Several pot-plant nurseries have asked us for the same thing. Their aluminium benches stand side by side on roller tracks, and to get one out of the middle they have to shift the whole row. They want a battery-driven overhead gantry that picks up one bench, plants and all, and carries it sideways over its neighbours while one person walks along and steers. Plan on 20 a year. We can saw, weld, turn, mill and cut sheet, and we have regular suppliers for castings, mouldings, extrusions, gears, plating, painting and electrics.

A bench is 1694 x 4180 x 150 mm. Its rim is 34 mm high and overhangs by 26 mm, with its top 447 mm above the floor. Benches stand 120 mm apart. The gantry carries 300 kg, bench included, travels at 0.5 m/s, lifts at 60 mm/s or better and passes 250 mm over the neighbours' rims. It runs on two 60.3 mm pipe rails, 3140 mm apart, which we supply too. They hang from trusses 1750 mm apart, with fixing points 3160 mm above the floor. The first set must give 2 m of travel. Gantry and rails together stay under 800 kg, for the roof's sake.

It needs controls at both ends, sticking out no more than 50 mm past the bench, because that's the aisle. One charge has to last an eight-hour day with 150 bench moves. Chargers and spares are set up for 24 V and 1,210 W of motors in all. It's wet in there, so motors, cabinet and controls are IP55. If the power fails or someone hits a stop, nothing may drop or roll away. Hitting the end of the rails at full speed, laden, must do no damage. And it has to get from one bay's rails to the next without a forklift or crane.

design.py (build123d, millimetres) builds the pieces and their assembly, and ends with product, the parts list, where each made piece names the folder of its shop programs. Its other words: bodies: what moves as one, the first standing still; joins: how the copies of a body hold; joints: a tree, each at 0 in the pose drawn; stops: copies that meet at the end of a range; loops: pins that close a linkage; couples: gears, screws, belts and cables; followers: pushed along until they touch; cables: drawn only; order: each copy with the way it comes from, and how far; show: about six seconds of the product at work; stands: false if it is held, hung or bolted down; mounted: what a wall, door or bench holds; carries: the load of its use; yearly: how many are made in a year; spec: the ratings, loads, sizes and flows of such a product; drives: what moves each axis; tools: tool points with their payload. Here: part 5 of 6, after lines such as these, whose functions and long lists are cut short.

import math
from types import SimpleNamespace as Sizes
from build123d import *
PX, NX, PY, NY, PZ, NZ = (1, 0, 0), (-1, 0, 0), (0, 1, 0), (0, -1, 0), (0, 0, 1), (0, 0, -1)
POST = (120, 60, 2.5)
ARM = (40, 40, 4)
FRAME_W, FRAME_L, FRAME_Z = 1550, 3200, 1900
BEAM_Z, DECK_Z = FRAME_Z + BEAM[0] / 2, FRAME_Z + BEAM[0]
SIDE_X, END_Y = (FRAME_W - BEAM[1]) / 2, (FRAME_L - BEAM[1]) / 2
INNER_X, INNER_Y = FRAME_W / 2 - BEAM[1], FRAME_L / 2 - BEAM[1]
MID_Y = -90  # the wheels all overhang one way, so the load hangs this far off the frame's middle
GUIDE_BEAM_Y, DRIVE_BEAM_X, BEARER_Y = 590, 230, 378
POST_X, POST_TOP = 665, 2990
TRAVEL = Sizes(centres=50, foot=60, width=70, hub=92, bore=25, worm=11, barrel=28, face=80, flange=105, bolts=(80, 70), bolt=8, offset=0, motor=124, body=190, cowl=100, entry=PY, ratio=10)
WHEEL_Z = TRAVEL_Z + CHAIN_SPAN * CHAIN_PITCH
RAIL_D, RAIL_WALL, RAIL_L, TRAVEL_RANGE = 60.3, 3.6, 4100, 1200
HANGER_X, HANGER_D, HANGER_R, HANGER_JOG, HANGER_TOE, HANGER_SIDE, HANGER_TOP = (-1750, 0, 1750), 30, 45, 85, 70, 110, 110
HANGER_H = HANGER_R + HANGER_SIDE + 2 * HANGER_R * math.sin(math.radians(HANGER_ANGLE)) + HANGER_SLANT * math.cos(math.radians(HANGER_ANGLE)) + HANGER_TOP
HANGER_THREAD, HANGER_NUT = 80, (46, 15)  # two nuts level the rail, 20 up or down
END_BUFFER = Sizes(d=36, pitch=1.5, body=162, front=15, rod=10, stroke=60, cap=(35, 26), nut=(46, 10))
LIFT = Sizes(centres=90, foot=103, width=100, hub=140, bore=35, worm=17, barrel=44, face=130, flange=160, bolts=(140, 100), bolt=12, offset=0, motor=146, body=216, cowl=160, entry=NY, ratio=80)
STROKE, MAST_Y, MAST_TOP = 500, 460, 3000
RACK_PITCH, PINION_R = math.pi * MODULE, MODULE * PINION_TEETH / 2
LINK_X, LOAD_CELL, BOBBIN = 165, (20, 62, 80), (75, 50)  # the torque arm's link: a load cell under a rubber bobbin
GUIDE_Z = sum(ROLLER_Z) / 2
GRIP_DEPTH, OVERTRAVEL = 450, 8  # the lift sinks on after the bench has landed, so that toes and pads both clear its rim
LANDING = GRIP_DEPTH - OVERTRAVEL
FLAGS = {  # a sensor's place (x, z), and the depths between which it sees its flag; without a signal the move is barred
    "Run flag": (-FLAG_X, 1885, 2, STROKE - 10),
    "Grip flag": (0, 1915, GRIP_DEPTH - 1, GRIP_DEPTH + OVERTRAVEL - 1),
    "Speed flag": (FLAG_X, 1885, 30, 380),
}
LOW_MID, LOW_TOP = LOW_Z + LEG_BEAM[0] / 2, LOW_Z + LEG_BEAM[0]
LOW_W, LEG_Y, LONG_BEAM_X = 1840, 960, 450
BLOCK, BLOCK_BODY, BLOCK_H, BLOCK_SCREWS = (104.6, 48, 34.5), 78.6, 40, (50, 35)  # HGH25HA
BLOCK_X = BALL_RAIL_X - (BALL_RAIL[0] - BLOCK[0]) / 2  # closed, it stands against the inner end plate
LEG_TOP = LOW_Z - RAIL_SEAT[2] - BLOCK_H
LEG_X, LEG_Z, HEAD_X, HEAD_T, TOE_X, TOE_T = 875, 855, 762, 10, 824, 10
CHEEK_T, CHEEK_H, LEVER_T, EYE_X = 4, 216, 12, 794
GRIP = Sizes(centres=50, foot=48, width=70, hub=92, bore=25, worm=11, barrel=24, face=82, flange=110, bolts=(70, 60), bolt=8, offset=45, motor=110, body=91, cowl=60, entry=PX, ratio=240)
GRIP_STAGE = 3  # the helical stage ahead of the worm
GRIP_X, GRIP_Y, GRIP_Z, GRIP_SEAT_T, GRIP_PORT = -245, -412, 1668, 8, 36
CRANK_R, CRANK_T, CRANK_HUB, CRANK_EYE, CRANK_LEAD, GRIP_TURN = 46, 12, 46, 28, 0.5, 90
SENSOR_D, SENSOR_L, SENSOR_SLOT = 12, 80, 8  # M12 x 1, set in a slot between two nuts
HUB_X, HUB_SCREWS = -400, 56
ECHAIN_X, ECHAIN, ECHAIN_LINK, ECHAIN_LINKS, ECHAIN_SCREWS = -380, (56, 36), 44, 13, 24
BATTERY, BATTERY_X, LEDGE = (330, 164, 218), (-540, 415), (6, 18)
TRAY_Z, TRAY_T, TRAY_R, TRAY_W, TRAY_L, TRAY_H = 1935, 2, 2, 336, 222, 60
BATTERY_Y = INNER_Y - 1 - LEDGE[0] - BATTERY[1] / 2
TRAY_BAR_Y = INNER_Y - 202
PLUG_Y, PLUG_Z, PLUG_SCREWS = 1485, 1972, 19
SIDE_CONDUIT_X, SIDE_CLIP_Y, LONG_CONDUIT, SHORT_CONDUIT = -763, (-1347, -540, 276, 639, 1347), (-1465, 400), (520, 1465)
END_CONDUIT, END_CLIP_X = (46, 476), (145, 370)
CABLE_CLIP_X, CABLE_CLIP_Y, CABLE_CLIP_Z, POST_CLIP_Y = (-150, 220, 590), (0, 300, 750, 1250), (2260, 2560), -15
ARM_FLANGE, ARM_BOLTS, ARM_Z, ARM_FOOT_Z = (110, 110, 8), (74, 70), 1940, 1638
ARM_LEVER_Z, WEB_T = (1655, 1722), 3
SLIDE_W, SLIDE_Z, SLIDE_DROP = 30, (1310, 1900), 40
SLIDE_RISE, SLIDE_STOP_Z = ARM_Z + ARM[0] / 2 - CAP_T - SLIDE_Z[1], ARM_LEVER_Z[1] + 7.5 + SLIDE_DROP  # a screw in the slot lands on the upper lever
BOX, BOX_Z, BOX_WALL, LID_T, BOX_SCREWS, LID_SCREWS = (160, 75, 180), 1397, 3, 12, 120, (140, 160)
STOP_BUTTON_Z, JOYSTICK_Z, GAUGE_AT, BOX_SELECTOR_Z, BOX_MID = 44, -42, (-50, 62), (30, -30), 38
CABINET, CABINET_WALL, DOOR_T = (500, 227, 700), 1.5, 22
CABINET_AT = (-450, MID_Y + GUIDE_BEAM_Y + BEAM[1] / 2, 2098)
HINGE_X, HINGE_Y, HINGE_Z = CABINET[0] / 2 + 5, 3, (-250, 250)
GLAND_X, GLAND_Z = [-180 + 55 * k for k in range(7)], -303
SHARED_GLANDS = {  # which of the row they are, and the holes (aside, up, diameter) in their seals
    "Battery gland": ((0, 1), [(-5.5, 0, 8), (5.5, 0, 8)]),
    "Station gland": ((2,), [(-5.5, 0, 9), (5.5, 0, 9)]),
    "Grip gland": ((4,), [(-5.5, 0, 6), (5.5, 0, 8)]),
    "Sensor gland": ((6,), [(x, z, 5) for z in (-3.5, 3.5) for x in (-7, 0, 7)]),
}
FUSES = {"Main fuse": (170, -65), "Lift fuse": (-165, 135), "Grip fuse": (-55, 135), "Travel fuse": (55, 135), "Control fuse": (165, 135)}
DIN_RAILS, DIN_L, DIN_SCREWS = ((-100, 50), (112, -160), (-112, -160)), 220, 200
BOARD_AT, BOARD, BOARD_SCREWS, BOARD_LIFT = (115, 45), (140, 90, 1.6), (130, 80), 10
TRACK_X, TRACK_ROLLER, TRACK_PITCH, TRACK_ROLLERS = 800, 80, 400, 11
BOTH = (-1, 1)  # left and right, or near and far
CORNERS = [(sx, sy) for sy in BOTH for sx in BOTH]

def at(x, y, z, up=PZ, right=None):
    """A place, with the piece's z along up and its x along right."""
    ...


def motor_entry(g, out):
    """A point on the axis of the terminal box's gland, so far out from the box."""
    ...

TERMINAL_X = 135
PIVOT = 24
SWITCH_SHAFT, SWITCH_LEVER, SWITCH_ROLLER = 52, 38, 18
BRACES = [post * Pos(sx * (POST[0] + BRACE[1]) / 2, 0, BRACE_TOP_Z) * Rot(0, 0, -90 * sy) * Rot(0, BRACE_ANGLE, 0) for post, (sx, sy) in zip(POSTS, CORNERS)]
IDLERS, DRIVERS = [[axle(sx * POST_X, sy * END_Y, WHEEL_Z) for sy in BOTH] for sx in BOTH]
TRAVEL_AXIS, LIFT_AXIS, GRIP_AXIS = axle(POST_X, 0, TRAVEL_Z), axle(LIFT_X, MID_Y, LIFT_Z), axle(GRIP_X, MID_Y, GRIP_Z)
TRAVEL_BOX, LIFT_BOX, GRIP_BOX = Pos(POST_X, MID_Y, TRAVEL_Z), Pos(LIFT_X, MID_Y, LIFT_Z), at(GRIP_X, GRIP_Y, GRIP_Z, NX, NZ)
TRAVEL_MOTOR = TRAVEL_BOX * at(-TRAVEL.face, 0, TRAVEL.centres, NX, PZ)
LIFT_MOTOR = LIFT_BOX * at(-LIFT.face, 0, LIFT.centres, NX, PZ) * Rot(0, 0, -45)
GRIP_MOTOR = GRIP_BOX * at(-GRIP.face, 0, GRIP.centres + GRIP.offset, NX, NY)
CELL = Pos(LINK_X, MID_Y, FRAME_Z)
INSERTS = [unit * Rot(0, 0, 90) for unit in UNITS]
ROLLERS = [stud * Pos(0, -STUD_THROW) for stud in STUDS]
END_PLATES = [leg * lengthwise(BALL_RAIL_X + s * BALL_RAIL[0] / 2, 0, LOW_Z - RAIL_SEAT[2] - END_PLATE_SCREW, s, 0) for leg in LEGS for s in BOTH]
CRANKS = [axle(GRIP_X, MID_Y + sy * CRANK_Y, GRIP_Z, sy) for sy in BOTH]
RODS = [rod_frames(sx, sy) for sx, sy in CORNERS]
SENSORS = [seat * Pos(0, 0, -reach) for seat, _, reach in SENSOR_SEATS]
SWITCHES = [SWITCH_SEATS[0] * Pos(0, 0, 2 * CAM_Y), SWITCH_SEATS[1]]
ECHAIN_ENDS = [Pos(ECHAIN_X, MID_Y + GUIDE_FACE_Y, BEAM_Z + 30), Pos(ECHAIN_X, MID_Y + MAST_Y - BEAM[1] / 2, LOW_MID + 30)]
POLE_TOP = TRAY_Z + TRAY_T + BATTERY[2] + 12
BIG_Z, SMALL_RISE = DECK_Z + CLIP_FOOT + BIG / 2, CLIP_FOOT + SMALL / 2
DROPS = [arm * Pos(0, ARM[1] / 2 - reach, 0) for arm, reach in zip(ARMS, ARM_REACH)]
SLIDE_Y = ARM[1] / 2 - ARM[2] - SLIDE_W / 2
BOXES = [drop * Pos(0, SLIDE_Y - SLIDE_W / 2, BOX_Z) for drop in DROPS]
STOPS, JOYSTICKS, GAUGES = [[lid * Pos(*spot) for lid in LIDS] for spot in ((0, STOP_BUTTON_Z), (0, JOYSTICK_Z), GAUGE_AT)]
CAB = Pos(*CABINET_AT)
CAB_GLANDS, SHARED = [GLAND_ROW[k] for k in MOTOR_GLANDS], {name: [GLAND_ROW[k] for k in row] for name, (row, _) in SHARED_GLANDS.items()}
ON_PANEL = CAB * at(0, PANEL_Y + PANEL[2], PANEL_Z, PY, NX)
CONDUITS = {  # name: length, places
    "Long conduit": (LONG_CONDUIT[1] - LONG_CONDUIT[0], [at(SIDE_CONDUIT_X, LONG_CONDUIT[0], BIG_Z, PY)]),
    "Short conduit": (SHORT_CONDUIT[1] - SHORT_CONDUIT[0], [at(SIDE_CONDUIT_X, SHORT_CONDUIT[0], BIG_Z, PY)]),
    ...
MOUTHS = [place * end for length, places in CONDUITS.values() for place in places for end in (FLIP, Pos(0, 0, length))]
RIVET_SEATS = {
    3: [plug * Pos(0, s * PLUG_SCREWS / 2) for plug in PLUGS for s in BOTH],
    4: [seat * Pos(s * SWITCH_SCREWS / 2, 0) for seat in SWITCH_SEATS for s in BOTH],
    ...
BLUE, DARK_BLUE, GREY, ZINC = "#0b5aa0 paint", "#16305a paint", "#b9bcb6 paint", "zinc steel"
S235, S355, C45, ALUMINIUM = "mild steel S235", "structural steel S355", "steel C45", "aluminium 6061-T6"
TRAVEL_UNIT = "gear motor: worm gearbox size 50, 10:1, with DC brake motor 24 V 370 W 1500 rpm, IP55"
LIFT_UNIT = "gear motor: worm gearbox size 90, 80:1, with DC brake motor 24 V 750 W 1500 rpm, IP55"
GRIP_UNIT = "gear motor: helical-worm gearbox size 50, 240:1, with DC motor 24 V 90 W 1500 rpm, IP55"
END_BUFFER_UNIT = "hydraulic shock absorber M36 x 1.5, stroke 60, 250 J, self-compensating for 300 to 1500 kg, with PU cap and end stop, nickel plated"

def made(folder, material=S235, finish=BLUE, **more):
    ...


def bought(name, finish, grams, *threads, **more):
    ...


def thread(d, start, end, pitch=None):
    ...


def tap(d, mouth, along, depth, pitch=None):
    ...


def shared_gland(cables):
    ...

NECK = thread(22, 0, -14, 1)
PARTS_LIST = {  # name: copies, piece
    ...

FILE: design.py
    "Cabinet washer": (4, {"bought": "ISO7089 M8"}),
    "Cabinet screw": (4, {"bought": "ISO4762 M8x75"}),
    "Cabinet nut": (4, {"bought": "ISO7040 M8"}),
    "Lamp": (1, bought("LED signal lamp 22 mm, 24 V 0.4 W", "#ff8a1e plastic", 25, NECK)),
    "Push button": (3, bought("push button 22 mm, IP65", "black plastic", 35, NECK)),
    "Key switch": (1, bought("key switch 22 mm, IP65", "black plastic", 60, NECK)),
    "Isolator": (1, bought("battery isolator switch 100 A, 22 mm", "dark grey plastic", 130, NECK)),
    "Battery gland": (2, shared_gland("2 x 8")),
    "Station gland": (1, shared_gland("2 x 9")),
    "Grip gland": (1, shared_gland("6 and 8")),
    "Sensor gland": (1, shared_gland("6 x 5")),
    "Large gland nut": (5, bought("gland lock nut M32 x 1.5", "light grey plastic", 6, tap(32, (0, 0, 0), PZ, 6, 1.5))),
    "Mounting panel": (1, made("mounting_panel", "aluminium 5052-H32", "aluminium")),
    "Panel screw": (4, {"bought": "ISO4762 M6x16"}),
    "Motor controller": (2, bought("four-quadrant DC motor controller 24 V, 50 A, 110 A peak, with inrush limiter, coast input, set current limit and overload trip", "black paint", 700)),
    "Grip controller": (1, bought("reversing DC motor controller 24 V, 12 A, with enable input, two speeds, braking and a set current trip each way that latches until it is reversed", "black plastic", 110)),
    "Contactor": (2, bought("DC contactor 100 A with mirror contact, suppressed 24 V coil", "black plastic", 350)),
    "Main fuse": (1, bought("strip fuse 80 A in its holder", "black plastic", 90)),
    "Lift fuse": (1, bought("strip fuse 40 A in its holder", "black plastic", 70)),
    "Travel fuse": (1, bought("blade fuse 25 A in its holder", "black plastic", 50)),
    "Grip fuse": (1, bought("blade fuse 7.5 A in its holder", "black plastic", 50)),
    "Control fuse": (1, bought("blade fuse 4 A in its holder", "black plastic", 50)),
    "DIN rail": (3, bought("mounting rail EN 60715 35 x 7.5 x 220", ZINC, 75)),
    "Device screw": (30, {"bought": "ISO4762 M4x10"}),
    "Logic controller": (1, bought("logic controller 24 V 5 W, 32 inputs, one of them 4-20 mA, 16 outputs, with rail clip", "grey plastic", 480)),
    "Safety relay": (1, bought("two-channel emergency stop relay 24 V 2 W, monitored reset, 3 NO and 1 NC contacts 6 A, with rail clip", "#e8c818 plastic", 190)),
    "Terminal strip": (1, bought("terminal blocks 16 mm2, 15 ways, with rail clip", "grey plastic", 450)),
    "Signal strip": (1, bought("double-deck terminal blocks 2.5 mm2, 60 ways, with rail clip", "grey plastic", 450)),
    "Board pillar": (6, bought("hexagon spacer M3 x 10, male and female", "brass", 2, thread(3, 0, -6), tap(3, (0, 0, BOARD_LIFT), NZ, 7))),
    "Relay board": (1, made("relay_board", "FR4", "green")),
    "Board screw": (6, {"bought": "ISO4762 M3x6"}),
    # Rails and bench
    "Rail": (1, made("rail", S355, ZINC)),
    "Hanger": (6, made("hanger", S355, ZINC, threads=[thread(HANGER_D, HANGER_H - HANGER_THREAD, HANGER_H)])),
    "Truss plate": (6, made("truss_plate", S355, ZINC)),
    "Hanger nut": (12, bought("galvanised thin hexagon nut M30", ZINC, 110, tap(HANGER_D, (0, 0, 0), PZ, HANGER_NUT[1]))),
    "Rail stop": (4, made("rail_stop", S355, ZINC)),
    "Rail plug": (2, bought("ribbed pipe plug 2 inch", "grey plastic", 10, material="LDPE")),
    "Near rail plug": (2, bought("ribbed pipe plug 2 inch, for light pipe", "grey plastic", 10, material="LDPE")),
    "Rail cam": (2, made("rail_cam", finish=ZINC)),
    "Near rail": (1, made("near_rail", S355, ZINC)),
    "Rail strip": (1, made("rail_strip", S355, ZINC)),
    "End buffer": (4, bought(END_BUFFER_UNIT, "nickel", 850, thread(END_BUFFER.d, END_BUFFER.front - END_BUFFER.body, END_BUFFER.front, END_BUFFER.pitch))),
    "End buffer plunger": (4, bought(END_BUFFER_UNIT, "chrome", 130)),
    "End buffer nut": (8, bought("shock absorber lock nut M36 x 1.5, 10 high", "nickel", 65, tap(END_BUFFER.d, (0, 0, 0), PZ, END_BUFFER.nut[1], END_BUFFER.pitch))),
    "Bench": (1, bought("aluminium greenhouse bench 1694 x 4180 with mesh floor", "aluminium", 50000, material="aluminium", prop=True)),
    "Track": (1, bought("bench roller track 4180", ZINC, 42000, prop=True)),
    "Track roller": (22, bought("bench roller track 4180", "black plastic", 140, prop=True)),
}
PIECES = {name: piece for name, (_, piece) in PARTS_LIST.items()}
COUNT = {name: count for name, (count, _) in PARTS_LIST.items()}


# ---------------------------------------------------------------- the product: bodies, joins and joints
def some(name, *numbers):
    return [f"{name}-{k}" for k in numbers]


def batch(name, size, index=0):
    """The copies of one piece that belong to the index-th of several like sets."""
    return some(name, *range(index * size + 1, (index + 1) * size + 1))


def one_each(number, *names):
    return [f"{name}-{number}" for name in names]


def pin_set(k):
    return one_each(k, "Pin washer", "Rod end ball", "Pin screw")


ENDS, HANDS = ("near", "far"), ("left", "right")
SIDES = [f"{end} {side}" for end in ENDS for side in HANDS]
SIDE_BEAMS, CROSS_BEAMS = ("Left side beam-1", "Right side beam-1"), ("Guide beam-1", "Cabinet beam-1")
RAIL_NAMES = ("Near rail", "Rail")
IDLE_WHEELS, DRIVE_WHEELS = ("Idle wheel-1", "Idle guide wheel-1"), ("Drive wheel-1", "Drive guide wheel-1")
RIVET_HOSTS = {  # size: the tubes that take these rivet nuts, and how many each, in the order of RIVET_SEATS
    3: [("Left side beam-1", 4)],
    4: [("Switch tie-1", 4)],
    5: [("Leg beam-1", 4), ("Cabinet beam-1", 2), ("Mast beam-2", 2), ("Left side beam-1", 5), ("End beam-1", 2), ("End beam-2", 2), ("Long beam-1", 4), ("Drive beam-1", 2),
        ("End beam-1", 2), ("End beam-2", 2), ("Near arm-1", 2), ("Cabinet beam-1", 3), ("Right side beam-1", 4), ("Drive post-2", 2), ("Drive beam-2", 2)],
    6: [(host, 2) for host in [*2 * SIDE_BEAMS, *2 * batch("Drive post", 2)]],
}
RIVETS = [(f"Rivet nut M{d}-{k}", host, place) for d, hosts in RIVET_HOSTS.items() for k, (host, place) in enumerate(zip([h for h, n in hosts for _ in range(n)], RIVET_SEATS[d]), 1)]
BUSHES = list(zip([*batch("Large bush", 8), *batch("Small bush", 12)], [copy for name in CONDUITS for copy in batch(name, COUNT[name]) for _ in BOTH], MOUTHS))
LOW_HOSTS = ("Leg beam-1", "Mast beam-2", "Long beam-1")
TRACK = ["Track-1", *batch("Track roller", 2 * TRACK_ROLLERS)]
BODIES = {
    "rails": [*one_each(1, *RAIL_NAMES, "Rail strip"), *batch("Hanger", 6), *batch("Truss plate", 6), *batch("Hanger nut", 12), *batch("Rail stop", 4), *batch("Rail cam", 2),
              *batch("Near rail plug", 2), *batch("Rail plug", 2), *batch("End buffer", 4), *batch("End buffer plunger", 4), *batch("End buffer nut", 8), *TRACK],
    "carriage": [],
    **{f"{end} idle wheel": [IDLE_WHEELS[i], *batch("Wheel bearing outer ring", 2, i)] for i, end in enumerate(ENDS)},
    **{f"{end} drive wheel": [DRIVE_WHEELS[i], *one_each(i + 1, "Drive axle", "Drive spacer", "Axle spacer", "Sprocket", "Sprocket screw", "Long key", "Short key"), *batch("Axle bearing inner ring", 2, i),
                              *some("End washer", i + 3, i + 5), *some("End screw", i + 3, i + 5)] for i, end in enumerate(ENDS)},
    "travel shaft": [*one_each(1, "Near travel shaft", "Far travel shaft", "Coupling", "Travel worm wheel"), *batch("Coupling screw", 2), *batch("Flange insert", 2), *batch("Insert screw", 2),
                     *batch("Sprocket", 2, 1), *batch("Sprocket washer", 2), *batch("Sprocket screw", 2, 1), "Long key-3", *some("Short key", 3, 4, 5, 6)],
    "travel rotor": ["Travel rotor-1", "Travel worm-1"],
    "lift shaft": [*one_each(1, "Lift shaft", "Lift worm wheel", "Lift key"), *[copy for name in ("Lift collar", "Collar screw", "Pinion", "Pinion spacer", "Pinion screw", "Pillow insert") for copy in batch(name, 2)],
                   *batch("Insert screw", 2, 2), *some("Long key", 4, 5)],
    "lift rotor": ["Lift rotor-1", "Lift worm-1"],
    **{f"roller {k}": [f"Roller-{k}"] for k in range(1, 9)},

    "lower frame": [*[copy for name in ("Mast", "Mast cap", "Mast foot", "Mast gusset", "Stop ear", *FLAGS, "Rack", "Rack screw", "Vee rail", "Vee rail bolt", "Mast knob", "Knob screw", "Mast strap",
                                        "Mast bolt", "Mast nut", "Leg beam", "Leg beam cap", "Long beam", "Mast beam", "Mast pin", "Top plate", "Rail seat", "Grip seat", "Ball rail", "Ball rail screw", "Rail end plate", "End plate screw",
                                        "Grip gearbox", "Grip motor", "Grip fan cover", "Sensor bracket", "Sensor hub", "Bracket screw", "Energy chain") for copy in batch(name, COUNT[name])],
                    *[copy for name in ("Bearing pad", "Flange unit", "Anchor screw") for copy in batch(name, 2, 1)], *some("Sensor", 4, 5), *some("Sensor nut", 7, 8, 9, 10),
                    *batch("Flange screw", 4, 1), *batch("Gearbox screw", 4, 1), *batch("Motor conduit", 2), *batch("Small clip", 4), *batch("Small sleeve", 10),
                    *batch("Flange washer", 4, 1), *batch("Rail sleeve", 12), *batch("Nut bar", 2), *batch("Small bush", 4), *[copy for copy, host, _ in RIVETS if host in LOW_HOSTS]],
    "crank shaft": ["Grip shaft-1", "Grip worm wheel-1", *batch("Crank", 2), *batch("Crank screw", 2), *batch("Flange insert", 2, 1), *batch("Insert screw", 2, 1), "Long key-6", *batch("Crank key", 2), *batch("Crank spacer", 2),
                    *[copy for k in (1, 3, 5, 7) for copy in pin_set(k)]],
    "grip worm": ["Grip worm-1"],
    "grip rotor": ["Grip rotor-1"],
    **{f"{side} rod": [f"{('Short', 'Long')[i % 2]} rod-{i // 2 + 1}", *batch("Rod end", 2, i), *batch("Rod nut", 2, i)] for i, side in enumerate(SIDES)},
    **{f"{side} leg": [*one_each(i + 1, "Leg", "Leg head", "Leg lever", "Toe", "Wear plate", "Rim pad", "Ball carriage"), *batch("Leg cheek", 2, i), *batch("Leg screw", 4, i), *batch("Pad screw", 4, i),
                       *pin_set(2 * i + 2)] for i, side in enumerate(SIDES)},
    **{f"{end} box": [*one_each(i + 1, "Slide", "Slide stop", "Control box", "Box lid", "Stop switch", "Stop button", "Joystick", "Charge gauge", "Gland", "Gland nut"), *batch("Box screw", 2, i),
                      *batch("Lid screw", 4, i), *batch("Selector", 2, i), *some("Panel nut", i + 1, i + 3, i + 5), *batch("Panel nut", 2, i + 3)] for i, end in enumerate(ENDS)},
    "door": ["Cabinet door-1"],
    **{f"{end} joystick": [f"Joystick lever-{i + 1}"] for i, end in enumerate(ENDS)},
    **{f"{side} switch": [f"Switch lever-{k}"] for k, side in enumerate(HANDS, 1)},
    "bench": ["Bench-1"],
}
BODIES["carriage"] = [copy for name in PIECES for copy in batch(name, COUNT[name]) if not any(copy in body for body in BODIES.values())]


def joined(how, copy, *others):
    return [[other, copy, how] for other in others]


TIES, ARM_TUBES, WEBS = ("Tie-1", "Switch tie-1"), ("Near arm-1", "Far arm-1"), ("Near web", "Far web")
POST_NAMES = ["Idle post-1", "Drive post-1", "Idle post-2", "Drive post-2"]
JOINS = [
    *joined("weld", "Travel seat-1", "Right side beam-1"),
    *joined("weld", "Cabinet beam-1", *some("Small sleeve", 11, 12, 13, 14)),
    *joined("weld", "Sensor plate-1", "Bearer-2"),
    *joined("weld", "Grip seat-1", "Long beam-1", "Mast beam-1"),
    *joined("weld", "Cell bracket-1", "Drive beam-2"),
    *joined("weld", "Mast-2", *one_each(1, *FLAGS)),
    *joined("weld", "Near rail-1", "Rail strip-1"),
    *joined("weld", "Rail-1", *batch("Rail cam", 2)),
    *joined("glue", "Left side beam-1", "Rating plate-1"),
    *joined("snap", "Drive post-1", "Port plug-1"),
    *joined("clamp", "Long conduit-1", *batch("Large clip", 3)),
    *joined("clamp", "Short conduit-1", *some("Large clip", 4, 5)),
    *joined("clamp", "Arm conduit-1", *batch("Small clip", 2, 5)),
    *joined("clamp", "Motor conduit-3", *batch("Small clip", 2, 2)),
    *joined("clamp", "DIN rail-1", "Logic controller-1", "Safety relay-1"),
    *joined("clamp", "DIN rail-2", "Terminal strip-1"),
    *joined("clamp", "DIN rail-3", "Signal strip-1"),
    *[[f"End screw-{k}", host, "glue"] for k, host in enumerate([*batch("Idle axle", 2), *2 * batch("Drive axle", 2)], 1)],
    *[[f"Pin screw-{2 * i + e}", host, "glue"] for i in range(4) for e, host in ((1, f"Crank-{i // 2 + 1}"), (2, f"Leg lever-{i + 1}"))],
    *[[copy, host, "crimp"] for copy, host, _ in RIVETS],
    *[[copy, host, "press"] for copy, host, _ in BUSHES],
]
for i, k in enumerate((1, 2)):
    JOINS += joined("weld", SIDE_BEAMS[i], *batch("End beam", 2), *CROSS_BEAMS, *batch("Tray bar", 2), *some("Brace lug", k, k + 2))
    JOINS += joined("weld", f"End beam-{k}", *batch("Beam cap", 2, i), *batch("Battery tray", 2, i), *batch("Battery keeper", 2, i), *batch("Beam sleeve", 4, i), *batch("Foot sleeve", 8, i))
    JOINS += joined("weld", CROSS_BEAMS[i], *batch("Beam sleeve", 2, 4 + 2 * i))
    JOINS += joined("weld", f"Tray bar-{k}", *batch("Battery tray", 2, i), *batch("Tray sleeve", 2, i))
    JOINS += joined("weld", f"Drive beam-{k}", *CROSS_BEAMS, *batch("Bearer", 2))
    JOINS += joined("weld", f"Upright-{k}", CROSS_BEAMS[i], f"Beam cap-{k + 8}", *batch("Beam sleeve", 2, 5 + 2 * i))
    JOINS += joined("weld", f"Bearer-{k}", f"Stop plate-{k}", *batch("Bearer sleeve", 2, i))
    JOINS += joined("weld", f"Idle post-{k}", f"Axle sleeve-{k}", TIES[i])
    JOINS += joined("weld", f"Drive post-{k}", f"Housing pad-{k}", f"Bearing pad-{k}", TIES[i])
    JOINS += joined("weld", f"Mast-{k}", *one_each(k, "Mast foot", "Mast cap", "Nut bar", "Stop ear"), *batch("Mast gusset", 2, i), *batch("Small sleeve", 5, i))
    JOINS += joined("weld", f"Mast foot-{k}", *batch("Mast gusset", 2, i))
    JOINS += joined("weld", f"Mast beam-{k}", *batch("Mast pin", 2, i))
    JOINS += joined("weld", f"Long beam-{k}", *batch("Leg beam", 2), *batch("Mast beam", 2))
    JOINS += joined("weld", f"Leg beam-{k}", f"Bearing pad-{k + 2}", *batch("Leg beam cap", 2, i), *batch("Top plate", 2, i), *batch("Rail seat", 2, i), *batch("Rail sleeve", 6, i))
    JOINS += joined("weld", ARM_TUBES[i], f"Arm flange-{k}", f"Drop tube-{k}", *batch(WEBS[i], 2))
    JOINS += joined("weld", f"Drop tube-{k}", f"Drop cap-{k}", *batch(WEBS[i], 2), *batch("Weld nut", 2, i))
    JOINS += joined("weld", f"Tension plate-{k}", f"Tension pin-{k}")
    JOINS += joined("weld", f"{RAIL_NAMES[i]}-1", *batch("Hanger", 3, i), *batch("Rail stop", 2, i))
    JOINS += joined("press", f"{RAIL_NAMES[i]}-1", *batch(f"{RAIL_NAMES[i]} plug", 2))
    JOINS += joined("press", f"Bearer-{k}", *batch("Bearer plug", 2, i))
    JOINS += joined("press", IDLE_WHEELS[i], *batch("Wheel bearing outer ring", 2, i))
    JOINS += joined("press", f"Drive axle-{k}", *batch("Axle bearing inner ring", 2, i))
    JOINS += joined("clamp", f"End conduit-{k}", *some("Large clip", 2 * k + 4, 2 * k + 5))
    JOINS += joined("clamp", f"Motor conduit-{k}", *batch("Small clip", 2, i))
    JOINS += joined("clamp", f"Battery conduit-{k}", *batch("Small clip", 2, i + 3))
for i, k in enumerate((1, 2, 3, 4)):
    JOINS += joined("weld", POST_NAMES[i], f"Post foot-{k}", f"Beam cap-{k + 4}", f"Post sleeve-{k}", *batch("Post gusset", 2, i))
    JOINS += joined("press", f"Brace-{k}", *batch("Brace plug", 2, i))
    JOINS += joined("weld", f"Brace-{k}", *batch("Brace sleeve", 2, i))
    JOINS += joined("weld", f"Buffer rod-{k}", f"Buffer flange-{k}")
    JOINS += joined("weld", f"Post foot-{k}", *batch("Post gusset", 2, i))
    JOINS += joined("weld", f"Leg-{k}", *one_each(k, "Leg head", "Toe", "Wear plate"), *batch("Leg cheek", 2, i))
    JOINS += joined("weld", f"Leg head-{k}", *batch("Leg cheek", 2, i))
    JOINS += joined("weld", f"Leg lever-{k}", f"Leg cheek-{2 * i + 1 + (math.prod(CORNERS[i]) > 0)}")


def way(place, local=PZ):
    """Where a direction of a placed piece points."""
    return [round(v, 6) for v in (place * Pos(*local)).position - place.position]


def hinge(body, on, place, axis=None, **more):
    return {"name": body, "type": "hinge", "on": on, "moves": body, "at": list(place.position), "axis": list(axis or way(place)), **more}


def leg_stroke(sx):
    """How far a leg opens while its crank pin swings from upright to level."""
    span = abs(sx * EYE_X - GRIP_X)
    return round(CRANK_R + math.hypot(span, CRANK_R) - span, 2)


JOINTS = [
    {"name": "travel", "type": "slide", "on": "rails", "moves": "carriage", "at": [0, MID_Y, WHEEL_Z], "axis": PX, "range": [-TRAVEL_RANGE, TRAVEL_RANGE], "lifts_off": True},
    {"name": "lift", "type": "slide", "on": "carriage", "moves": "lower frame", "at": [0, MID_Y, GUIDE_Z], "axis": PZ, "range": [-STROKE, 0]},
    {**hinge("crank shaft", "lower frame", GRIP_AXIS, NY), "name": "grip", "range": [0, GRIP_TURN]},
    *[{"name": f"{side} leg", "type": "slide", "on": "lower frame", "moves": f"{side} leg", "at": [sx * BLOCK_X, MID_Y + sy * LEG_Y, LEG_TOP + BLOCK_H / 2], "axis": [sx, 0, 0], "range": [0, leg_stroke(sx)]}
      for side, (sx, sy) in zip(SIDES, CORNERS)],
    *[hinge(f"{side} rod", "crank shaft", frames[0], PY) for side, frames in zip(SIDES, RODS)],
    *[hinge(f"{end} idle wheel", "carriage", a * Pos(0, 0, MID_Y)) for end, a in zip(ENDS, IDLERS)],
    *[hinge(f"{end} drive wheel", "carriage", a) for end, a in zip(ENDS, DRIVERS)],
    hinge("travel shaft", "carriage", TRAVEL_AXIS),
    hinge("travel rotor", "carriage", TRAVEL_MOTOR),
    hinge("lift shaft", "carriage", LIFT_AXIS),
    hinge("lift rotor", "carriage", LIFT_MOTOR),
    *[hinge(f"roller {k}", "carriage", place) for k, place in enumerate(ROLLERS, 1)],
    hinge("grip worm", "lower frame", GRIP_BOX * at(0, 0, GRIP.centres, NX)),
    hinge("grip rotor", "lower frame", GRIP_MOTOR),
    *[{"name": f"{end} box", "type": "slide", "on": "carriage", "moves": f"{end} box", "at": list((drop * Pos(0, SLIDE_Y, ARM_LEVER_Z[1])).position), "axis": PZ, "range": [-SLIDE_DROP, SLIDE_RISE],
       "holds_by": [f"Clamp lever-{2 * k}", f"Slide-{k}"]} for k, (end, drop) in enumerate(zip(ENDS, DROPS), 1)],
    hinge("door", "carriage", CAB * Pos(HINGE_X, CABINET[1] + HINGE_Y, HINGE_Z[0]), NZ, range=[0, 203], holds_by=["Cabinet-1", "Cabinet door-1"]),  # by its two quarter-turn locks, whose tongues aren't drawn
    *[{**hinge(f"{end} joystick", f"{end} box", place * Pos(0, 0, PIVOT)), "type": "ball", "range": [-20, 20], "holds_by": one_each(k, "Joystick", "Joystick lever")}
      for k, (end, place) in enumerate(zip(ENDS, JOYSTICKS), 1)],
    *[hinge(f"{side} switch", "carriage", place * Pos(0, SWITCH_SHAFT, 27), (0, -sx, 0), range=[0, 60]) for side, sx, place in zip(HANDS, BOTH, SWITCHES)],
    {"name": "bench", "type": "slide", "on": "lower frame", "moves": "bench", "at": [0, MID_Y, LEG_Z], "axis": NZ, "range": [-2 * OVERTRAVEL, LANDING], "loose": True, "after": {"grip": GRIP_TURN}},
]
# Each train is listed from its load back to its motor; the teeth inside the bought gearboxes aren't drawn
COUPLES = [
    *[{"follows": f"{end} idle wheel", "drive": "travel", "between": [wheel, rail], "friction": True} for end, wheel, rail in zip(ENDS, IDLE_WHEELS, ("Rail strip-1", "Rail-1"))],
    {"follows": "far drive wheel", "drive": "travel", "between": [DRIVE_WHEELS[1], "Rail-1"], "friction": True},
    {"follows": "travel shaft", "drive": "far drive wheel", "between": ["Sprocket-4", "Sprocket-2"], "belt": "Chain-2"},
    {"follows": "near drive wheel", "drive": "travel shaft", "between": ["Sprocket-1", "Sprocket-3"], "belt": "Chain-1"},
    {"follows": "travel rotor", "drive": "travel shaft", "ratio": TRAVEL.ratio, "between": ["Travel worm-1", "Travel worm wheel-1"], "unit": True},
    {"follows": "lift shaft", "drive": "lift", "ratio": -math.degrees(1 / PINION_R), "between": ["Pinion-1", "Rack-1"]},
    {"follows": "lift rotor", "drive": "lift shaft", "ratio": LIFT.ratio, "between": ["Lift worm-1", "Lift worm wheel-1"], "unit": True},
    {"follows": "grip worm", "drive": "grip", "ratio": GRIP.ratio / GRIP_STAGE, "between": ["Grip worm-1", "Grip worm wheel-1"], "unit": True},
    {"follows": "grip rotor", "drive": "grip worm", "ratio": -GRIP_STAGE, "between": ["Grip rotor-1", "Grip worm-1"], "unit": True},
    *[{"follows": f"roller {k}", "drive": "lift", "between": [f"Roller-{k}", f"Vee rail-{(k + 3) // 4}"], "friction": True} for k in range(1, 9)],
]


# ---------------------------------------------------------------- the product: order of assembly
def put(names, source=None, travel=60, **more):
    step = {"put": [names] if isinstance(names, str) else list(names), **more}
    return {**step, "from": list(source), "travel": travel} if source else step


def lead(names, *moves, **more):
    """A way in of several moves (direction, length), listed from the place outward."""
    return put(names, path=[[length * v for v in direction] for direction, length in moves], **more)


def group(name, *work):
    return {"group": name, "steps": list(work)}


def fitted(fittings, *hosts):
    """The rivet nuts or bushes of some pieces, each pushed on along its own axis."""
    sources = {}
    for copy, host, place in fittings:
        if host in hosts:
            sources.setdefault(tuple(way(place)), []).append(copy)
    return [put(names, source, 25) for source, names in sources.items()]


def gearmotor(drive):
    return [f"{name}-1" for name, piece in PIECES.items() if piece.get("bought") == drive]


def bearing(kind, k):
    return one_each(k, f"{kind} bearing inner ring", f"{kind} bearing outer ring")


def upper_frame_steps():
    work = [put(SIDE_BEAMS[0]), put([*CROSS_BEAMS, *batch("Tray bar", 2)], PX), put(SIDE_BEAMS[1], PX), put("End beam-1", NY), put("End beam-2", PY),
            put(some("Beam cap", 1, 3), NX), put(some("Beam cap", 2, 4), PX), put(batch("Drive beam", 2), PZ, 150), put([*batch("Foot sleeve", 16), *batch("Tray sleeve", 4)], PZ, 140), put(batch("Battery tray", 4), PZ, 120),
            put([*batch("Bearer", 2), *batch("Upright", 2), *batch("Brace lug", 4), *batch("Battery keeper", 4), "Travel seat-1"], PZ), put("Cell bracket-1", NZ),
            put([*batch("Beam sleeve", 16), *some("Small sleeve", 11, 12, 13, 14)], NY, 70), put(batch("Bearer sleeve", 4), PZ, 90),
            put([*some("Beam cap", 9, 10), *batch("Stop plate", 2)], PZ), put("Sensor plate-1", NY), put(["Rating plate-1", *some("Bearer plug", 1, 3)], NX), put(some("Bearer plug", 2, 4), PX),
            *fitted(RIVETS, *SIDE_BEAMS, *batch("End beam", 2), "Cabinet beam-1", *batch("Drive beam", 2)),
            put([*batch("Large clip", 9), *some("Small clip", 7, 8, 9, 10)], PZ), put(some("Small clip", 5, 6, 13, 14, 15, 22, 23), NZ), put(some("Small clip", 16, 17, 18, 19), NX),
            put("Long conduit-1", NY, 2100), put("Short conduit-1", PY, 1200), put("Motor conduit-3", NY, 600), put(batch("End conduit", 2), NX, 800), put(batch("Battery conduit", 2), PX, 800),
            *fitted(BUSHES, "Long conduit-1", "Short conduit-1", "Motor conduit-3", *batch("End conduit", 2), *batch("Battery conduit", 2))]
    for i, k in enumerate((1, 2, 3, 4)):
        work += [group(f"buffer {k}", put(f"Buffer flange-{k}"), put(f"Buffer rod-{k}", NZ)), put(f"@buffer {k}", NZ), put(batch("Buffer screw", 2, i), NZ), put(f"Buffer-{k}", NZ)]
    return work + [put(some("Buffer", 5, 6), PZ)]


def portal_steps(i):
    k = i + 1
    work = [group(f"portal {k}", put(TIES[i]), put(f"Idle post-{k}", NX), put(f"Drive post-{k}", PX), put(batch("Post foot", 2, i), NZ), put(batch("Post gusset", 4, i), PY),
                  put(one_each(k, "Axle sleeve", "Housing pad", "Bearing pad"), PY, 120), put(batch("Post sleeve", 2, i), PX, 140), put(batch("Beam cap", 2, i + 2), PZ),
                  *fitted(RIVETS, TIES[i], f"Drive post-{k}"), *([put(some("Small clip", 20, 21), NX)] if i else [])),
            put(f"@portal {k}", PZ, 300), *[lead([*batch("Post bolt", 2, 4 * i + row), *batch("Post bolt", 2, 4 * i + row + 2)], (PZ, 210), (side, 100)) for row, side in enumerate((NY, PY))], put(batch("Counter plate", 2, i), NZ), put(batch("Post nut", 8, i), NZ)]
    for c, out, back in ((2 * i + 1, NX, PX), (2 * i + 2, PX, NX)):
        work += [group(f"brace {c}", put(f"Brace-{c}"), put(batch("Brace sleeve", 2, c - 1), out),
                       put(f"Brace plug-{2 * c - 1}", way(BRACES[c - 1], NX)), put(f"Brace plug-{2 * c}", way(BRACES[c - 1], PX))),
                 put(f"@brace {c}", PZ), put(one_each(c, "Brace bolt", "Lug bolt"), out, 180), put(batch("Brace nut", 2, c - 1), back)]
    return work + [
        group(f"idle wheel {k}", put(IDLE_WHEELS[i]), put(bearing("Wheel", 2 * k - 1), NY), put(f"Bearing spacer-{k}", PY, 110), put(bearing("Wheel", 2 * k), PY), put(f"Idle axle-{k}", PY, 130), put(f"End washer-{k}", NY), put(f"End screw-{k}", NY)),
        put(f"@idle wheel {k}", NY, 120), put(f"Axle washer-{k}", PY), put(f"Axle nut-{k}", PY),
        group(f"cartridge {k}", put(f"Drive axle-{k}"), put(bearing("Axle", 2 * k - 1), PY, 170), put(f"Drive spacer-{k}", PY, 150), put(bearing("Axle", 2 * k), PY, 80),
              put(f"Axle housing-{k}", NY, 240), put(f"Housing circlip-{k}", PY)),
        put(f"@cartridge {k}", PY, 210), put(batch("Housing screw", 4, i), PY), put(f"Axle spacer-{k}", PY), put(one_each(k, "Long key", "Short key"), PZ),
        put(DRIVE_WHEELS[i], NY, 130), put(f"End washer-{k + 2}", NY), put(f"End screw-{k + 2}", NY),
        put(f"Sprocket-{k}", PY), put(f"End washer-{k + 4}", PY), put(f"End screw-{k + 4}", PY), put(f"Sprocket screw-{k}", NZ, 30)]


def flange_unit_steps(k, source, **more):
    return [lead(one_each(k, "Flange unit", "Flange insert"), (source, 100), (PZ, 1100), **more), put(batch("Flange washer", 2, k - 1), source), put(batch("Flange screw", 2, k - 1), source)]


def tensioner_steps(i):
    k = i + 1
    return [group(f"tensioner {k}", put(f"Tension plate-{k}"), *[put(copy, PY) for copy in one_each(k, "Tension pin", "Jockey roller", "Jockey washer", "Jockey screw")]),
            put(f"@tensioner {k}", PY), put(batch("Tension washer", 2, i), PY), put(batch("Tension screw", 2, i), PY)]


def travel_steps():
    return [*flange_unit_steps(1, PY), group("near shaft", put("Near travel shaft-1"), put(["Short key-3", "Long key-3"], PZ), put("Sprocket-3", NY, 110), put("Sprocket washer-1", NY, 80)), put("@near shaft", PY, 120),
            put(gearmotor(TRAVEL_UNIT), PY, 220), put(batch("Gearbox screw", 4), NZ), put("Short key-4", PZ), put("Coupling-1", PY),
            group("far shaft", put("Far travel shaft-1"), put("Short key-5", PZ)), put("@far shaft", PY, 1650), *flange_unit_steps(2, PY), put("Sprocket washer-2", PY), put("Short key-6", PZ), put("Sprocket-4", PY),
            put([*batch("Coupling screw", 2), *batch("Sprocket screw", 2, 1)], NZ, 30), put(batch("Insert screw", 2), way(INSERTS[0], PX), 30), put("Port plug-1", NY),
            *tensioner_steps(0), *tensioner_steps(1), lead(batch("Guard pillar", 4), (PY, 110), (PZ, 850)),
            put(batch("Chain", 2), in_place="wound"),  # each is laid round its sprockets and closed with a connecting link
            put(["Chain guard-1", "Far chain guard-1"], PY, 110), put(batch("Guard washer", 4), PY), put(batch("Guard screw", 4), PY), put(batch("Guard floor", 2), NZ, 200), put(batch("Floor screw", 4), PY)]


def mast_steps(i):
    k, out, back = i + 1, (NY, PY)[i], (PY, NY)[i]
    return [group(f"guide {k}", put(f"Guide plate-{k}"), *[put(one_each(4 * i + r, "Roller", "Roller stud"), back) for r in (1, 2, 3, 4)], put(batch("Roller washer", 4, i), out), put(batch("Roller nut", 4, i), out)),
            group(f"mast {k}", put(f"Mast foot-{k}"), put(f"Mast-{k}", PZ), put(batch("Mast gusset", 2, i), out), put(f"Nut bar-{k}", PZ, 1250), put(f"Mast cap-{k}", PZ), put(f"Stop ear-{k}", PX), *([put(one_each(1, *FLAGS), NY)] if i else []),
                  put(batch("Small sleeve", 5, i), PX, 160), put(batch("Mast bolt", 4, i), PZ, 1450), put(f"Rack-{k}", NX, 100), put(batch("Rack screw", 5, i), PX, 150), put(f"Vee rail-{k}", out), put(batch("Vee rail bolt", 13, i), out),
                  put(f"@guide {k}", PZ, 1200), put(f"Mast knob-{k}", out), put(f"Knob screw-{k}", out, 100)),
            lead(f"@mast {k}", (back, 16.5), (NX, 45), (NZ, 450), (out, 16.5), (NZ, 850)), put(batch("Guide washer", 4, i), out), put(batch("Guide screw", 4, i), out, 100)]


def lift_steps():
    return [put("Load cell-1", PZ, 150), put("Link bolt-1", NZ), put("Bobbin-1", PZ, 100),
            group("lift drive", put("Lift shaft-1"), put("Lift key-1", PZ), put("Lift collar-1", NY, 440), put(gearmotor(LIFT_UNIT), PY, 600), put("Lift collar-2", PY, 440), put(batch("Collar screw", 2), PZ),
                  put("Torque arm-1", NZ), put(batch("Lift gearbox screw", 4), NZ), put(one_each(1, "Pillow block", "Pillow insert"), NY, 160), put(one_each(2, "Pillow block", "Pillow insert"), PY, 160),
                  put("Pinion spacer-1", NY, 110), put("Pinion spacer-2", PY, 110), put([*some("Long key", 4, 5), *batch("Insert screw", 2, 2)], PZ),
                  put("Pinion-1", NY, 90), put("Pinion-2", PY, 90), put(batch("Pinion screw", 2), NZ)),
            lead("@lift drive", (NX, 30), (PZ, 1000)), put(batch("Pillow washer", 4), PZ, 130), put(batch("Pillow screw", 4), PZ, 140), put(batch("Pillow nut", 4), NZ), put("Link bolt-2", PZ)]


def sensor_steps(*numbers):
    """Each sensor is screwed through the nut behind its plate, and locked by the one in front."""
    return [step for k in numbers for step in (put(f"Sensor nut-{2 * k - 1}", NZ, 80), put(f"Sensor-{k}", NY, 90), put(f"Sensor nut-{2 * k}", NY, 90))]


def lower_frame_steps():
    work = [put("Long beam-1"), put(batch("Mast beam", 2), PX), put("Long beam-2", PX), put("Leg beam-1", NY), put("Leg beam-2", PY), put(some("Leg beam cap", 1, 3), NX), put(some("Leg beam cap", 2, 4), PX),
            put([*batch("Rail sleeve", 12), *batch("Mast pin", 4)], PZ, 140), put([*batch("Top plate", 4), *batch("Bearing pad", 2, 1)], PZ, 130), put([*batch("Rail seat", 4), "Grip seat-1"], NZ),
            *fitted(RIVETS, *LOW_HOSTS), put(gearmotor(GRIP_UNIT), PZ, 150), put(batch("Gearbox screw", 4, 1), NZ), *flange_unit_steps(4, NY),
            group("grip shaft", put("Grip shaft-1"), put("Long key-6", PZ)), put("@grip shaft", NY, 2100),
            *flange_unit_steps(3, PY, aside={"Grip shaft-1": [0, 270, 0], "Long key-6": [0, 270, 0]}), put(batch("Insert screw", 2, 1), PZ),
            put("Crank spacer-1", NY, 130), put("Crank spacer-2", PY, 130), put(batch("Crank key", 2), PZ), put("Crank-1", NY), put("Crank-2", PY),
            *[put(f"Crank screw-{k}", way(crank, PY), 30) for k, crank in enumerate(CRANKS, 1)]]
    for i, (sx, sy) in enumerate(CORNERS):
        k, inward, out = i + 1, (-sx, 0, 0), (0, sy, 0)
        work += [put(f"Ball rail-{k}", NZ), put(batch("Ball rail screw", 3, i), NZ, 170), put(f"Ball carriage-{k}", (sx, 0, 0), 160),
                 *[put(copy, way(END_PLATES[n - 1])) for n in (2 * k - 1, 2 * k) for copy in one_each(n, "Rail end plate", "End plate screw")],
                 group(f"leg {k}", put(f"Leg-{k}"), put(f"Leg head-{k}", PZ), put(f"Toe-{k}", NZ), put(f"Wear plate-{k}", inward), put(batch("Leg cheek", 2, i), PZ, 250), put(f"Leg lever-{k}", out)),
                 put(f"@leg {k}", NZ, 150), lead(batch("Leg screw", 4, i), (NZ, 250), (out, 150)), put(f"Rim pad-{k}", inward), put(batch("Pad screw", 4, i), inward),
                 group(f"rod {k}", put(BODIES[f"{SIDES[i]} rod"][0]),
                       *[put(names, way(RODS[i][e])) for e in (0, 1) for names in (f"Rod nut-{2 * i + e + 1}", one_each(2 * i + e + 1, "Rod end", "Rod end ball"))]),
                 put(batch("Pin washer", 2, i), out), put(f"@rod {k}", out), put(batch("Pin screw", 2, i), out)]
    work += [put(batch("Small clip", 4), PZ), put("Motor conduit-1", NY, 750), put("Motor conduit-2", PY, 1250), *fitted(BUSHES, *batch("Motor conduit", 2)),
             put(["Sensor bracket-1", "Sensor hub-1"], PZ, 110), put(batch("Bracket screw", 4), PZ), *sensor_steps(4, 5),
             put("Energy chain-1", NY), put(batch("Anchor screw", 2, 1), NY)]
    return [group("lower frame", *work), put("@lower frame", NZ, 650), put(batch("Mast strap", 4), NZ), put(batch("Mast nut", 8), NZ)]


def station_steps(i):
    k, out, back, side, other = i + 1, (NY, PY)[i], (PY, NY)[i], (PX, NX)[i], (NX, PX)[i]
    return [group(f"arm {k}", put(ARM_TUBES[i]), put(f"Arm flange-{k}", back), put(f"Drop tube-{k}", out), put(f"Drop cap-{k}", PZ), put(batch("Weld nut", 2, i), out), put(f"{WEBS[i]}-1", other), put(f"{WEBS[i]}-2", side)),
            put(f"@arm {k}", out), put(batch("Arm washer", 4, i), out), put(batch("Arm bolt", 4, i), out, 110), put(batch("Arm nut", 4, i), back),
            group(f"lid {k}", put(f"Box lid-{k}"), put(one_each(k, "Stop switch", "Stop button"), out), put(one_each(k, "Joystick", "Joystick lever"), out), put(f"Charge gauge-{k}", out),
                  put(some("Panel nut", k, k + 2, k + 4), back)),
            group(f"slide {k}", put(f"Slide-{k}"), put(f"Slide stop-{k}", out)), put(f"@slide {k}", NZ, 300), put(batch("Clamp lever", 2, i), out), put(f"Control box-{k}", out), put(batch("Box screw", 2, i), out, 110),
            put(f"Gland-{k}", PZ, 30), put(f"Gland nut-{k}", NZ, 20), put(batch("Selector", 2, i), side), put(batch("Panel nut", 2, i + 3), other),
            put(f"@lid {k}", out), put(batch("Lid screw", 4, i), out)]


def electric_steps():
    return [*fitted(RIVETS, "Near arm-1"), put(batch("Small clip", 2, 5), PZ), put("Arm conduit-1", NY, 400), *fitted(BUSHES, "Arm conduit-1"),
            put("Energy chain anchor-1", PZ, 120), put(batch("Anchor screw", 2), NY),
            *sensor_steps(2, 1, 3), put(batch("Switch pillar", 2), NY),
            *[put(one_each(k, "Travel switch", "Switch lever"), NY) for k in (1, 2)], put(batch("Switch screw", 4), NY),
            lead(["Cabinet-1", *batch("Vent", 2)], (PY, 10), (PZ, 400)), put(batch("Cabinet washer", 4), PY, 260), put(batch("Cabinet screw", 4), PY, 330), put(batch("Cabinet nut", 4), NY),
            put([*some("Gland", 3, 4), *[copy for name in SHARED for copy in batch(name, COUNT[name])]], NY), put([*some("Gland nut", 3, 4), *batch("Large gland nut", 5)], PY, 30),
            group("panel", put("Mounting panel-1"), put([*batch("Motor controller", 2), *batch("Contactor", 2), *one_each(1, "Grip controller", *FUSES), *batch("DIN rail", 3), *batch("Board pillar", 6)], PY),
                  put(batch("Device screw", 30), PY), put("Safety relay-1", PX, 240), put("Logic controller-1", PX, 220), put("Terminal strip-1", NX, 240), put("Signal strip-1", PX, 240),
                  put("Relay board-1", PY), put(batch("Board screw", 6), PY)),
            put("@panel", PY, 260), put(batch("Panel screw", 4), PY, 260),
            put(["Lamp-1", "Key switch-1", "Isolator-1", "Selector-5", *batch("Push button", 3)], NX), put(some("Panel nut", *range(11, 18)), PX), put("Cabinet door-1", PY)]


def rail_steps(i):
    k, nuts, buffers = i + 1, batch("Hanger nut", 6, i), []
    for n, inward, outward in ((2 * k - 1, PX, NX), (2 * k, NX, PX)):
        buffers += [group(f"end buffer {n}", put(one_each(n, "End buffer", "End buffer plunger")), put(f"End buffer nut-{2 * n - 1}", outward, 170)),
                    put(f"@end buffer {n}", inward, 170), put(f"End buffer nut-{2 * n}", outward, 170), put(f"{RAIL_NAMES[i]} plug-{n - 2 * i}", outward)]
    return [group(f"rail {k}", put(f"{RAIL_NAMES[i]}-1"), put(f"Rail stop-{2 * k - 1}", NX, 120), put(f"Rail stop-{2 * k}", PX, 120), lead(batch("Hanger", 3, i), (NZ, 10), (NY, 120)),
                  put(batch("Rail cam", 2), NZ) if i else put("Rail strip-1", PZ), *buffers),
            lead(f"@rail {k}", (NZ, 20), (NY, 150), (PZ, 300)), put(nuts[::2], PZ, 100), put(batch("Truss plate", 3, i), PZ, 100), put(nuts[1::2], PZ)]


ORDER = [*upper_frame_steps(), *portal_steps(0), *portal_steps(1), *travel_steps(), *mast_steps(0), *mast_steps(1), *lift_steps(), *station_steps(0), *station_steps(1), *electric_steps(), *lower_frame_steps(),
         *[lead(one_each(k, "Battery", "Battery lid"), ((0, -sy, 0), 8), (PZ, 130), ((0, -sy, 0), 200), (PZ, 1000)) for k, (_, sy) in enumerate(CORNERS, 1)],
         *[lead(batch("Battery clamp", 2, i), (inward, 20), (PZ, 1100)) for i, inward in enumerate((PY, NY))], put(batch("Clamp screw", 4), PZ, 100), put(batch("Clamp nut", 4), NZ),
         *[put(one_each(k, "Battery socket", "Battery plug"), NX) for k in (1, 2)], put(batch("Socket screw", 4), NX), put([*batch("Pole fuse", 2), *batch("Pole lug", 6)], PZ),
         *rail_steps(0), *rail_steps(1), put(TRACK, NY, 4200), put("Bench-1", NY, 4200)]


# ---------------------------------------------------------------- the product: cables
BLACK, RED, PALE = "black rubber", "#c0281e plastic", "grey plastic"
BEND = 3.1  # the tightest bend, in cable diameters


def run(d, *corners, body="carriage", sweep=0):
    """Straight runs between corners. A corner is rounded to the tightest bend, or as far toward sweep as its runs allow."""
    spots = [Vector(corner) for corner in corners]
    ways = [(b - a).normalized() for a, b in zip(spots, spots[1:])]
    marks = [(spots[0], ways[0])]
    for before, spot, after, come, go in zip(spots, spots[1:], spots[2:], ways, ways[1:]):
        slope = math.tan(math.radians(come.get_angle(go)) / 2)
        back = max(BEND * d * slope, min(sweep * slope, 0.45 * (spot - before).length, 0.45 * (after - spot).length))
        marks += [(spot - come * back, come), (spot + go * back, go)] if back > 0.2 else [(spot, go)]
    return [[body, list(spot), list(heading)] for spot, heading in marks + [(spots[-1], ways[-1])]]


def cable(d, finish, *corners, then=(), **more):
    return {"d": d, "finish": finish, "through": [*run(d, *corners, **more), *then]}


def within(place, *spots):
    return [tuple((place * Pos(*spot)).position) for spot in spots]


ENTRY_Z = CABINET_AT[2] + GLAND_Z
POLE_Z = POLE_TOP + 6
LANES = ((-4.5, -4), (4.5, -4), (0, 4))  # side by side in a large conduit


def terminal(n):
    """Ways 0 to 14 are on the power strip, 15 to 29 on the signal strip."""
    return DIN_RAILS[1 + n // 15][0] + 84 - 12 * (n % 15)


def from_cabinet(n, gland, hole, y):
    """From terminal n down and out through a hole of a gland, as far as y."""
    aside, lift, _ = next((ways[hole] for row, ways in SHARED_GLANDS.values() if gland in row), (0, 0, 0))
    x = CABINET_AT[0] + GLAND_X[gland] + aside
    top, below = within(ON_PANEL, (terminal(n), DIN_RAILS[1][1] - 26, 26), (terminal(n), DIN_RAILS[1][1] - 62, 26))
    return [top, below, (x, top[1], ENTRY_Z + 72), (x, top[1], ENTRY_Z + lift), (x, y, ENTRY_Z + lift)]


def along_side(n, gland, hole, lane, sy):
    """From the cabinet up over the left side beam, and through its conduit toward one end."""
    y, x, z = 426 + 7 * (lane + (3 if sy > 0 else 0)), SIDE_CONDUIT_X + LANES[lane][0], BIG_Z + LANES[lane][1]
    drop = 14 - INNER_X + 5 * (lane + (3 if sy > 0 else 0))
    return [*from_cabinet(n, gland, hole, y), (drop, y, ENTRY_Z), (drop, y, z), (x, y, z), (x, sy * (PLUG_Y + 5), z)]

def end_cables(i, sy):
    """The battery pair and the control station at one end."""
    def here(*spots):
        return [(x, sy * y, z) for x, y, z in spots]

    def link(x, s):
        """Half of the series link: from a pole down to the tray bar."""
        return here((x, BATTERY_Y, POLE_Z), (x, TRAY_BAR_Y, POLE_Z), (x, TRAY_BAR_Y, TRAY_Z + 70), (x + s * 65, TRAY_BAR_Y, TRAY_Z + 70), (x + s * 130, TRAY_BAR_Y, TRAY_Z + 5))

    (left, right), side, small_z, arm_z = BATTERY_X, -FRAME_W / 2 - 8, DECK_Z + SMALL_RISE, ARM_Z + ARM[0] / 2 + SMALL_RISE
    leads = [cable(8, finish, *along_side(2 * i + k, i, k, k, sy), *here((side, 1535, 2075 - 7 * s), (side, 1610 - 7 * s, 2075 - 7 * s), (side, 1610 - 7 * s, PLUG_Z + 7 * s), (side, PLUG_Y + 68, PLUG_Z + 7 * s)))
             for k, (s, finish) in enumerate(zip(BOTH, (RED, BLACK)))]
    leads += [cable(8, RED, *here((side, PLUG_Y - 25, PLUG_Z - 7), (side, 1405, PLUG_Z - 7), (side - 6, 1405, 2050), (side, BATTERY_Y, POLE_Z), (left - TERMINAL_X, BATTERY_Y, POLE_Z)), sweep=60),
              cable(8, BLACK, *here((side, PLUG_Y - 25, PLUG_Z + 7), (side, 1418, PLUG_Z + 7), (side - 6, 1418, 2050), (-750, 1515, POLE_Z), (-575, 1515, POLE_Z), (-545, END_Y - 5, POLE_Z - 10),
                                    (-510, END_Y - 5, small_z), (-END_CONDUIT[0], END_Y - 5, small_z), (20, END_Y, small_z), (530, END_Y, small_z), (530, END_Y, POLE_Z), (right + TERMINAL_X, BATTERY_Y, POLE_Z)), sweep=60),
              cable(8, BLACK, *link(left + TERMINAL_X, 1), *link(right - TERMINAL_X, -1)[::-1])]
    top, box = arm_z - BOX_Z, f"{ENDS[i]} box"
    hose = within(BOXES[i], (0, 69, top), (0, -70, top), (58, -18, 430), (92, 45, 270), (0, -BOX_MID, 170), (0, -BOX_MID, BOX[2] / 2 + 30))
    leads += [cable(9, BLACK, *along_side(15 + 4 * i, 2, i, 2, sy), *here((-745, 1527, POLE_Z + 10), (-580, 1527, POLE_Z + 10), (-555, END_Y + 5, POLE_Z), (-515, END_Y + 5, BIG_Z), (0, END_Y + 5, BIG_Z),
                                                                          (0, END_Y + 55, BIG_Z - 4), (0, END_Y + 75, arm_z)), *hose[:1]),
              cable(9, BLACK, hose[-1], *within(BOXES[i], (0, -BOX_MID - 2, STOP_BUTTON_Z + 10)), body=box),
              {"d": 20, "finish": BLACK, "through": run(20, *hose, sweep=200)[:5] + run(20, *hose, sweep=200, body=box)[7:]}]
    back = 48 - BOX[1] - LID_T
    for s in BOTH:  # the cable's cores fan out behind the stop switch, in pairs
        start = [(4 * s, back, STOP_BUTTON_Z), (4 * s, -15, STOP_BUTTON_Z)]
        leads += [cable(2, PALE, *within(BOXES[i], *start, (x + 4 * s, -15, z), (x + 4 * s, back, z)), body=box) for x, z in ((0, JOYSTICK_Z), GAUGE_AT)]
        leads += [cable(2, PALE, *within(BOXES[i], *start, (18, -15, z + 4 * s), (18, -BOX_MID, z + 4 * s), (BOX[0] / 2 - 48, -BOX_MID, z + 4 * s)), body=box) for z in BOX_SELECTOR_Z]
    return leads


def drive_cables():
    """To the two large motors, the switches that end their strokes and the load cell, in clips along the beams."""
    under, inner, far, post = FRAME_Z - SMALL_RISE, INNER_X - SMALL_RISE, MID_Y + GUIDE_BEAM_Y, POST_X - POST[0] / 2 - SMALL_RISE
    lift_box, travel_box = [within(place, motor_entry(g, 75), motor_entry(g, 16)) for place, g in ((LIFT_MOTOR, LIFT), (TRAVEL_MOTOR, TRAVEL))]
    leads = [cable(12, BLACK, *from_cabinet(10, 5, 0, 445), (-DRIVE_BEAM_X, 445, under), (-DRIVE_BEAM_X, lift_box[0][1], under), (-DRIVE_BEAM_X - 85, lift_box[0][1], under),
                   (-DRIVE_BEAM_X - 85, lift_box[0][1], DECK_Z), *lift_box),
             cable(11, BLACK, *from_cabinet(6, 3, 0, 420), (-465, 420, under), (-465, far - 4, under), (inner, far - 4, under), (inner, far - 70, under), (inner, far - 150, BEAM_Z),
                   (inner, travel_box[0][1], BEAM_Z), (*travel_box[0][:2], BEAM_Z), *travel_box)]
    for k, s in enumerate((-3, 3)):
        foot, riser = within(SWITCHES[k], (0, s - 50, 15), (0, -25, 15)), END_Y + POST_CLIP_Y + s
        leads += [cable(5, PALE, *from_cabinet(25 + k, 6, 1 + k, 465 + s), (-260, 465 + s, under - 20), (-220, far + 5, under + s), (inner, far + 5, under + s), (inner, far + 60, under + s),
                        (inner, far + 160, BEAM_Z + s), (inner, INNER_Y - 100, BEAM_Z + s), (post + 9, INNER_Y - 15 + s, BEAM_Z + s), (post + 9, INNER_Y - 15 + s, POLE_Z), (post, riser, POLE_Z + 50),
                        (post, riser, foot[0][2]), *foot)]
    for k, s in enumerate((-7, 0, 7)):
        tail = within(SENSORS[k], (0, 0, SENSOR_L + 35 + s), (0, 0, SENSOR_L))
        leads += [cable(5, BLACK, *from_cabinet(27 + k, 6, 3 + k, 425 + s), (s - 195, 425 + s, under), (s - 195, tail[0][1], under), *tail)]
    tail = within(CELL, *[(0, -LOAD_CELL[1] / 2 - out, LOAD_CELL[2] / 2) for out in (60, 10)])
    return leads + [cable(5, BLACK, *from_cabinet(24, 6, 0, 456), (-260, 456, under - 27), (-220, far + 1, under - 7), (DRIVE_BEAM_X - 60, far + 1, under - 7), (DRIVE_BEAM_X, far - 60, under),
                          (DRIVE_BEAM_X, tail[0][1], under), (*tail[0][:2], under), *tail)]


def grip_cables():
    """Through the energy chain to the grip motor and the sensor hub, and from the hub to its two sensors."""
    low, tube_z, beam = "lower frame", LOW_TOP + SMALL_RISE, MID_Y - LEG_Y
    (_, fixed_y, fixed_top), (_, moving_y, moving_top) = [within(end, (0, -ECHAIN[1] / 2, 36 + links * ECHAIN_LINK))[0] for end, links in zip(ECHAIN_ENDS, (1, ECHAIN_LINKS))]
    leads = [{"d": 14, "finish": "black plastic", "through": [["carriage", [ECHAIN_X + s * 21, fixed_y, fixed_top], PZ], [low, [ECHAIN_X + s * 21, moving_y, moving_top], NZ]]} for s in BOTH]
    motor_box = within(GRIP_MOTOR, motor_entry(GRIP, 50), motor_entry(GRIP, 16))
    loop_y = motor_box[0][1] - 55
    for n, d, s, rest in ((13, 8, 1, [(3.5 - LONG_BEAM_X, loop_y, tube_z), (58 - LONG_BEAM_X, loop_y, tube_z), (58 - LONG_BEAM_X, motor_box[0][1], tube_z + 20), *motor_box]),
                          (23, 6, -1, [(-3.5 - LONG_BEAM_X, beam + 90, tube_z), (HUB_X, beam + 45, tube_z), (HUB_X, beam + 15, tube_z)])):
        x, turn = ECHAIN_X + 8 * s, moving_y + 50 + 5 * s
        leads.append(cable(d, BLACK, *from_cabinet(n, 4, BOTH.index(s), fixed_y), (x, fixed_y, FRAME_Z + 20), (x, fixed_y, fixed_top),
                           then=run(d, (x, moving_y, moving_top), (x, moving_y, tube_z + 7), (x, turn, tube_z + 7), (3.5 * s - LONG_BEAM_X, turn, tube_z), *rest, body=low)))
    for k, x in enumerate((HUB_X + 10, HUB_X - 10)):
        tail = within(SENSORS[3 + k], (0, 0, SENSOR_L), (0, 0, SENSOR_L + 30))
        leads.append(cable(4, BLACK, *tail, (*tail[1][:2], tube_z + 40), (x, beam - 70, tube_z), (x, beam - 15, tube_z), body=low, sweep=40))
    return leads
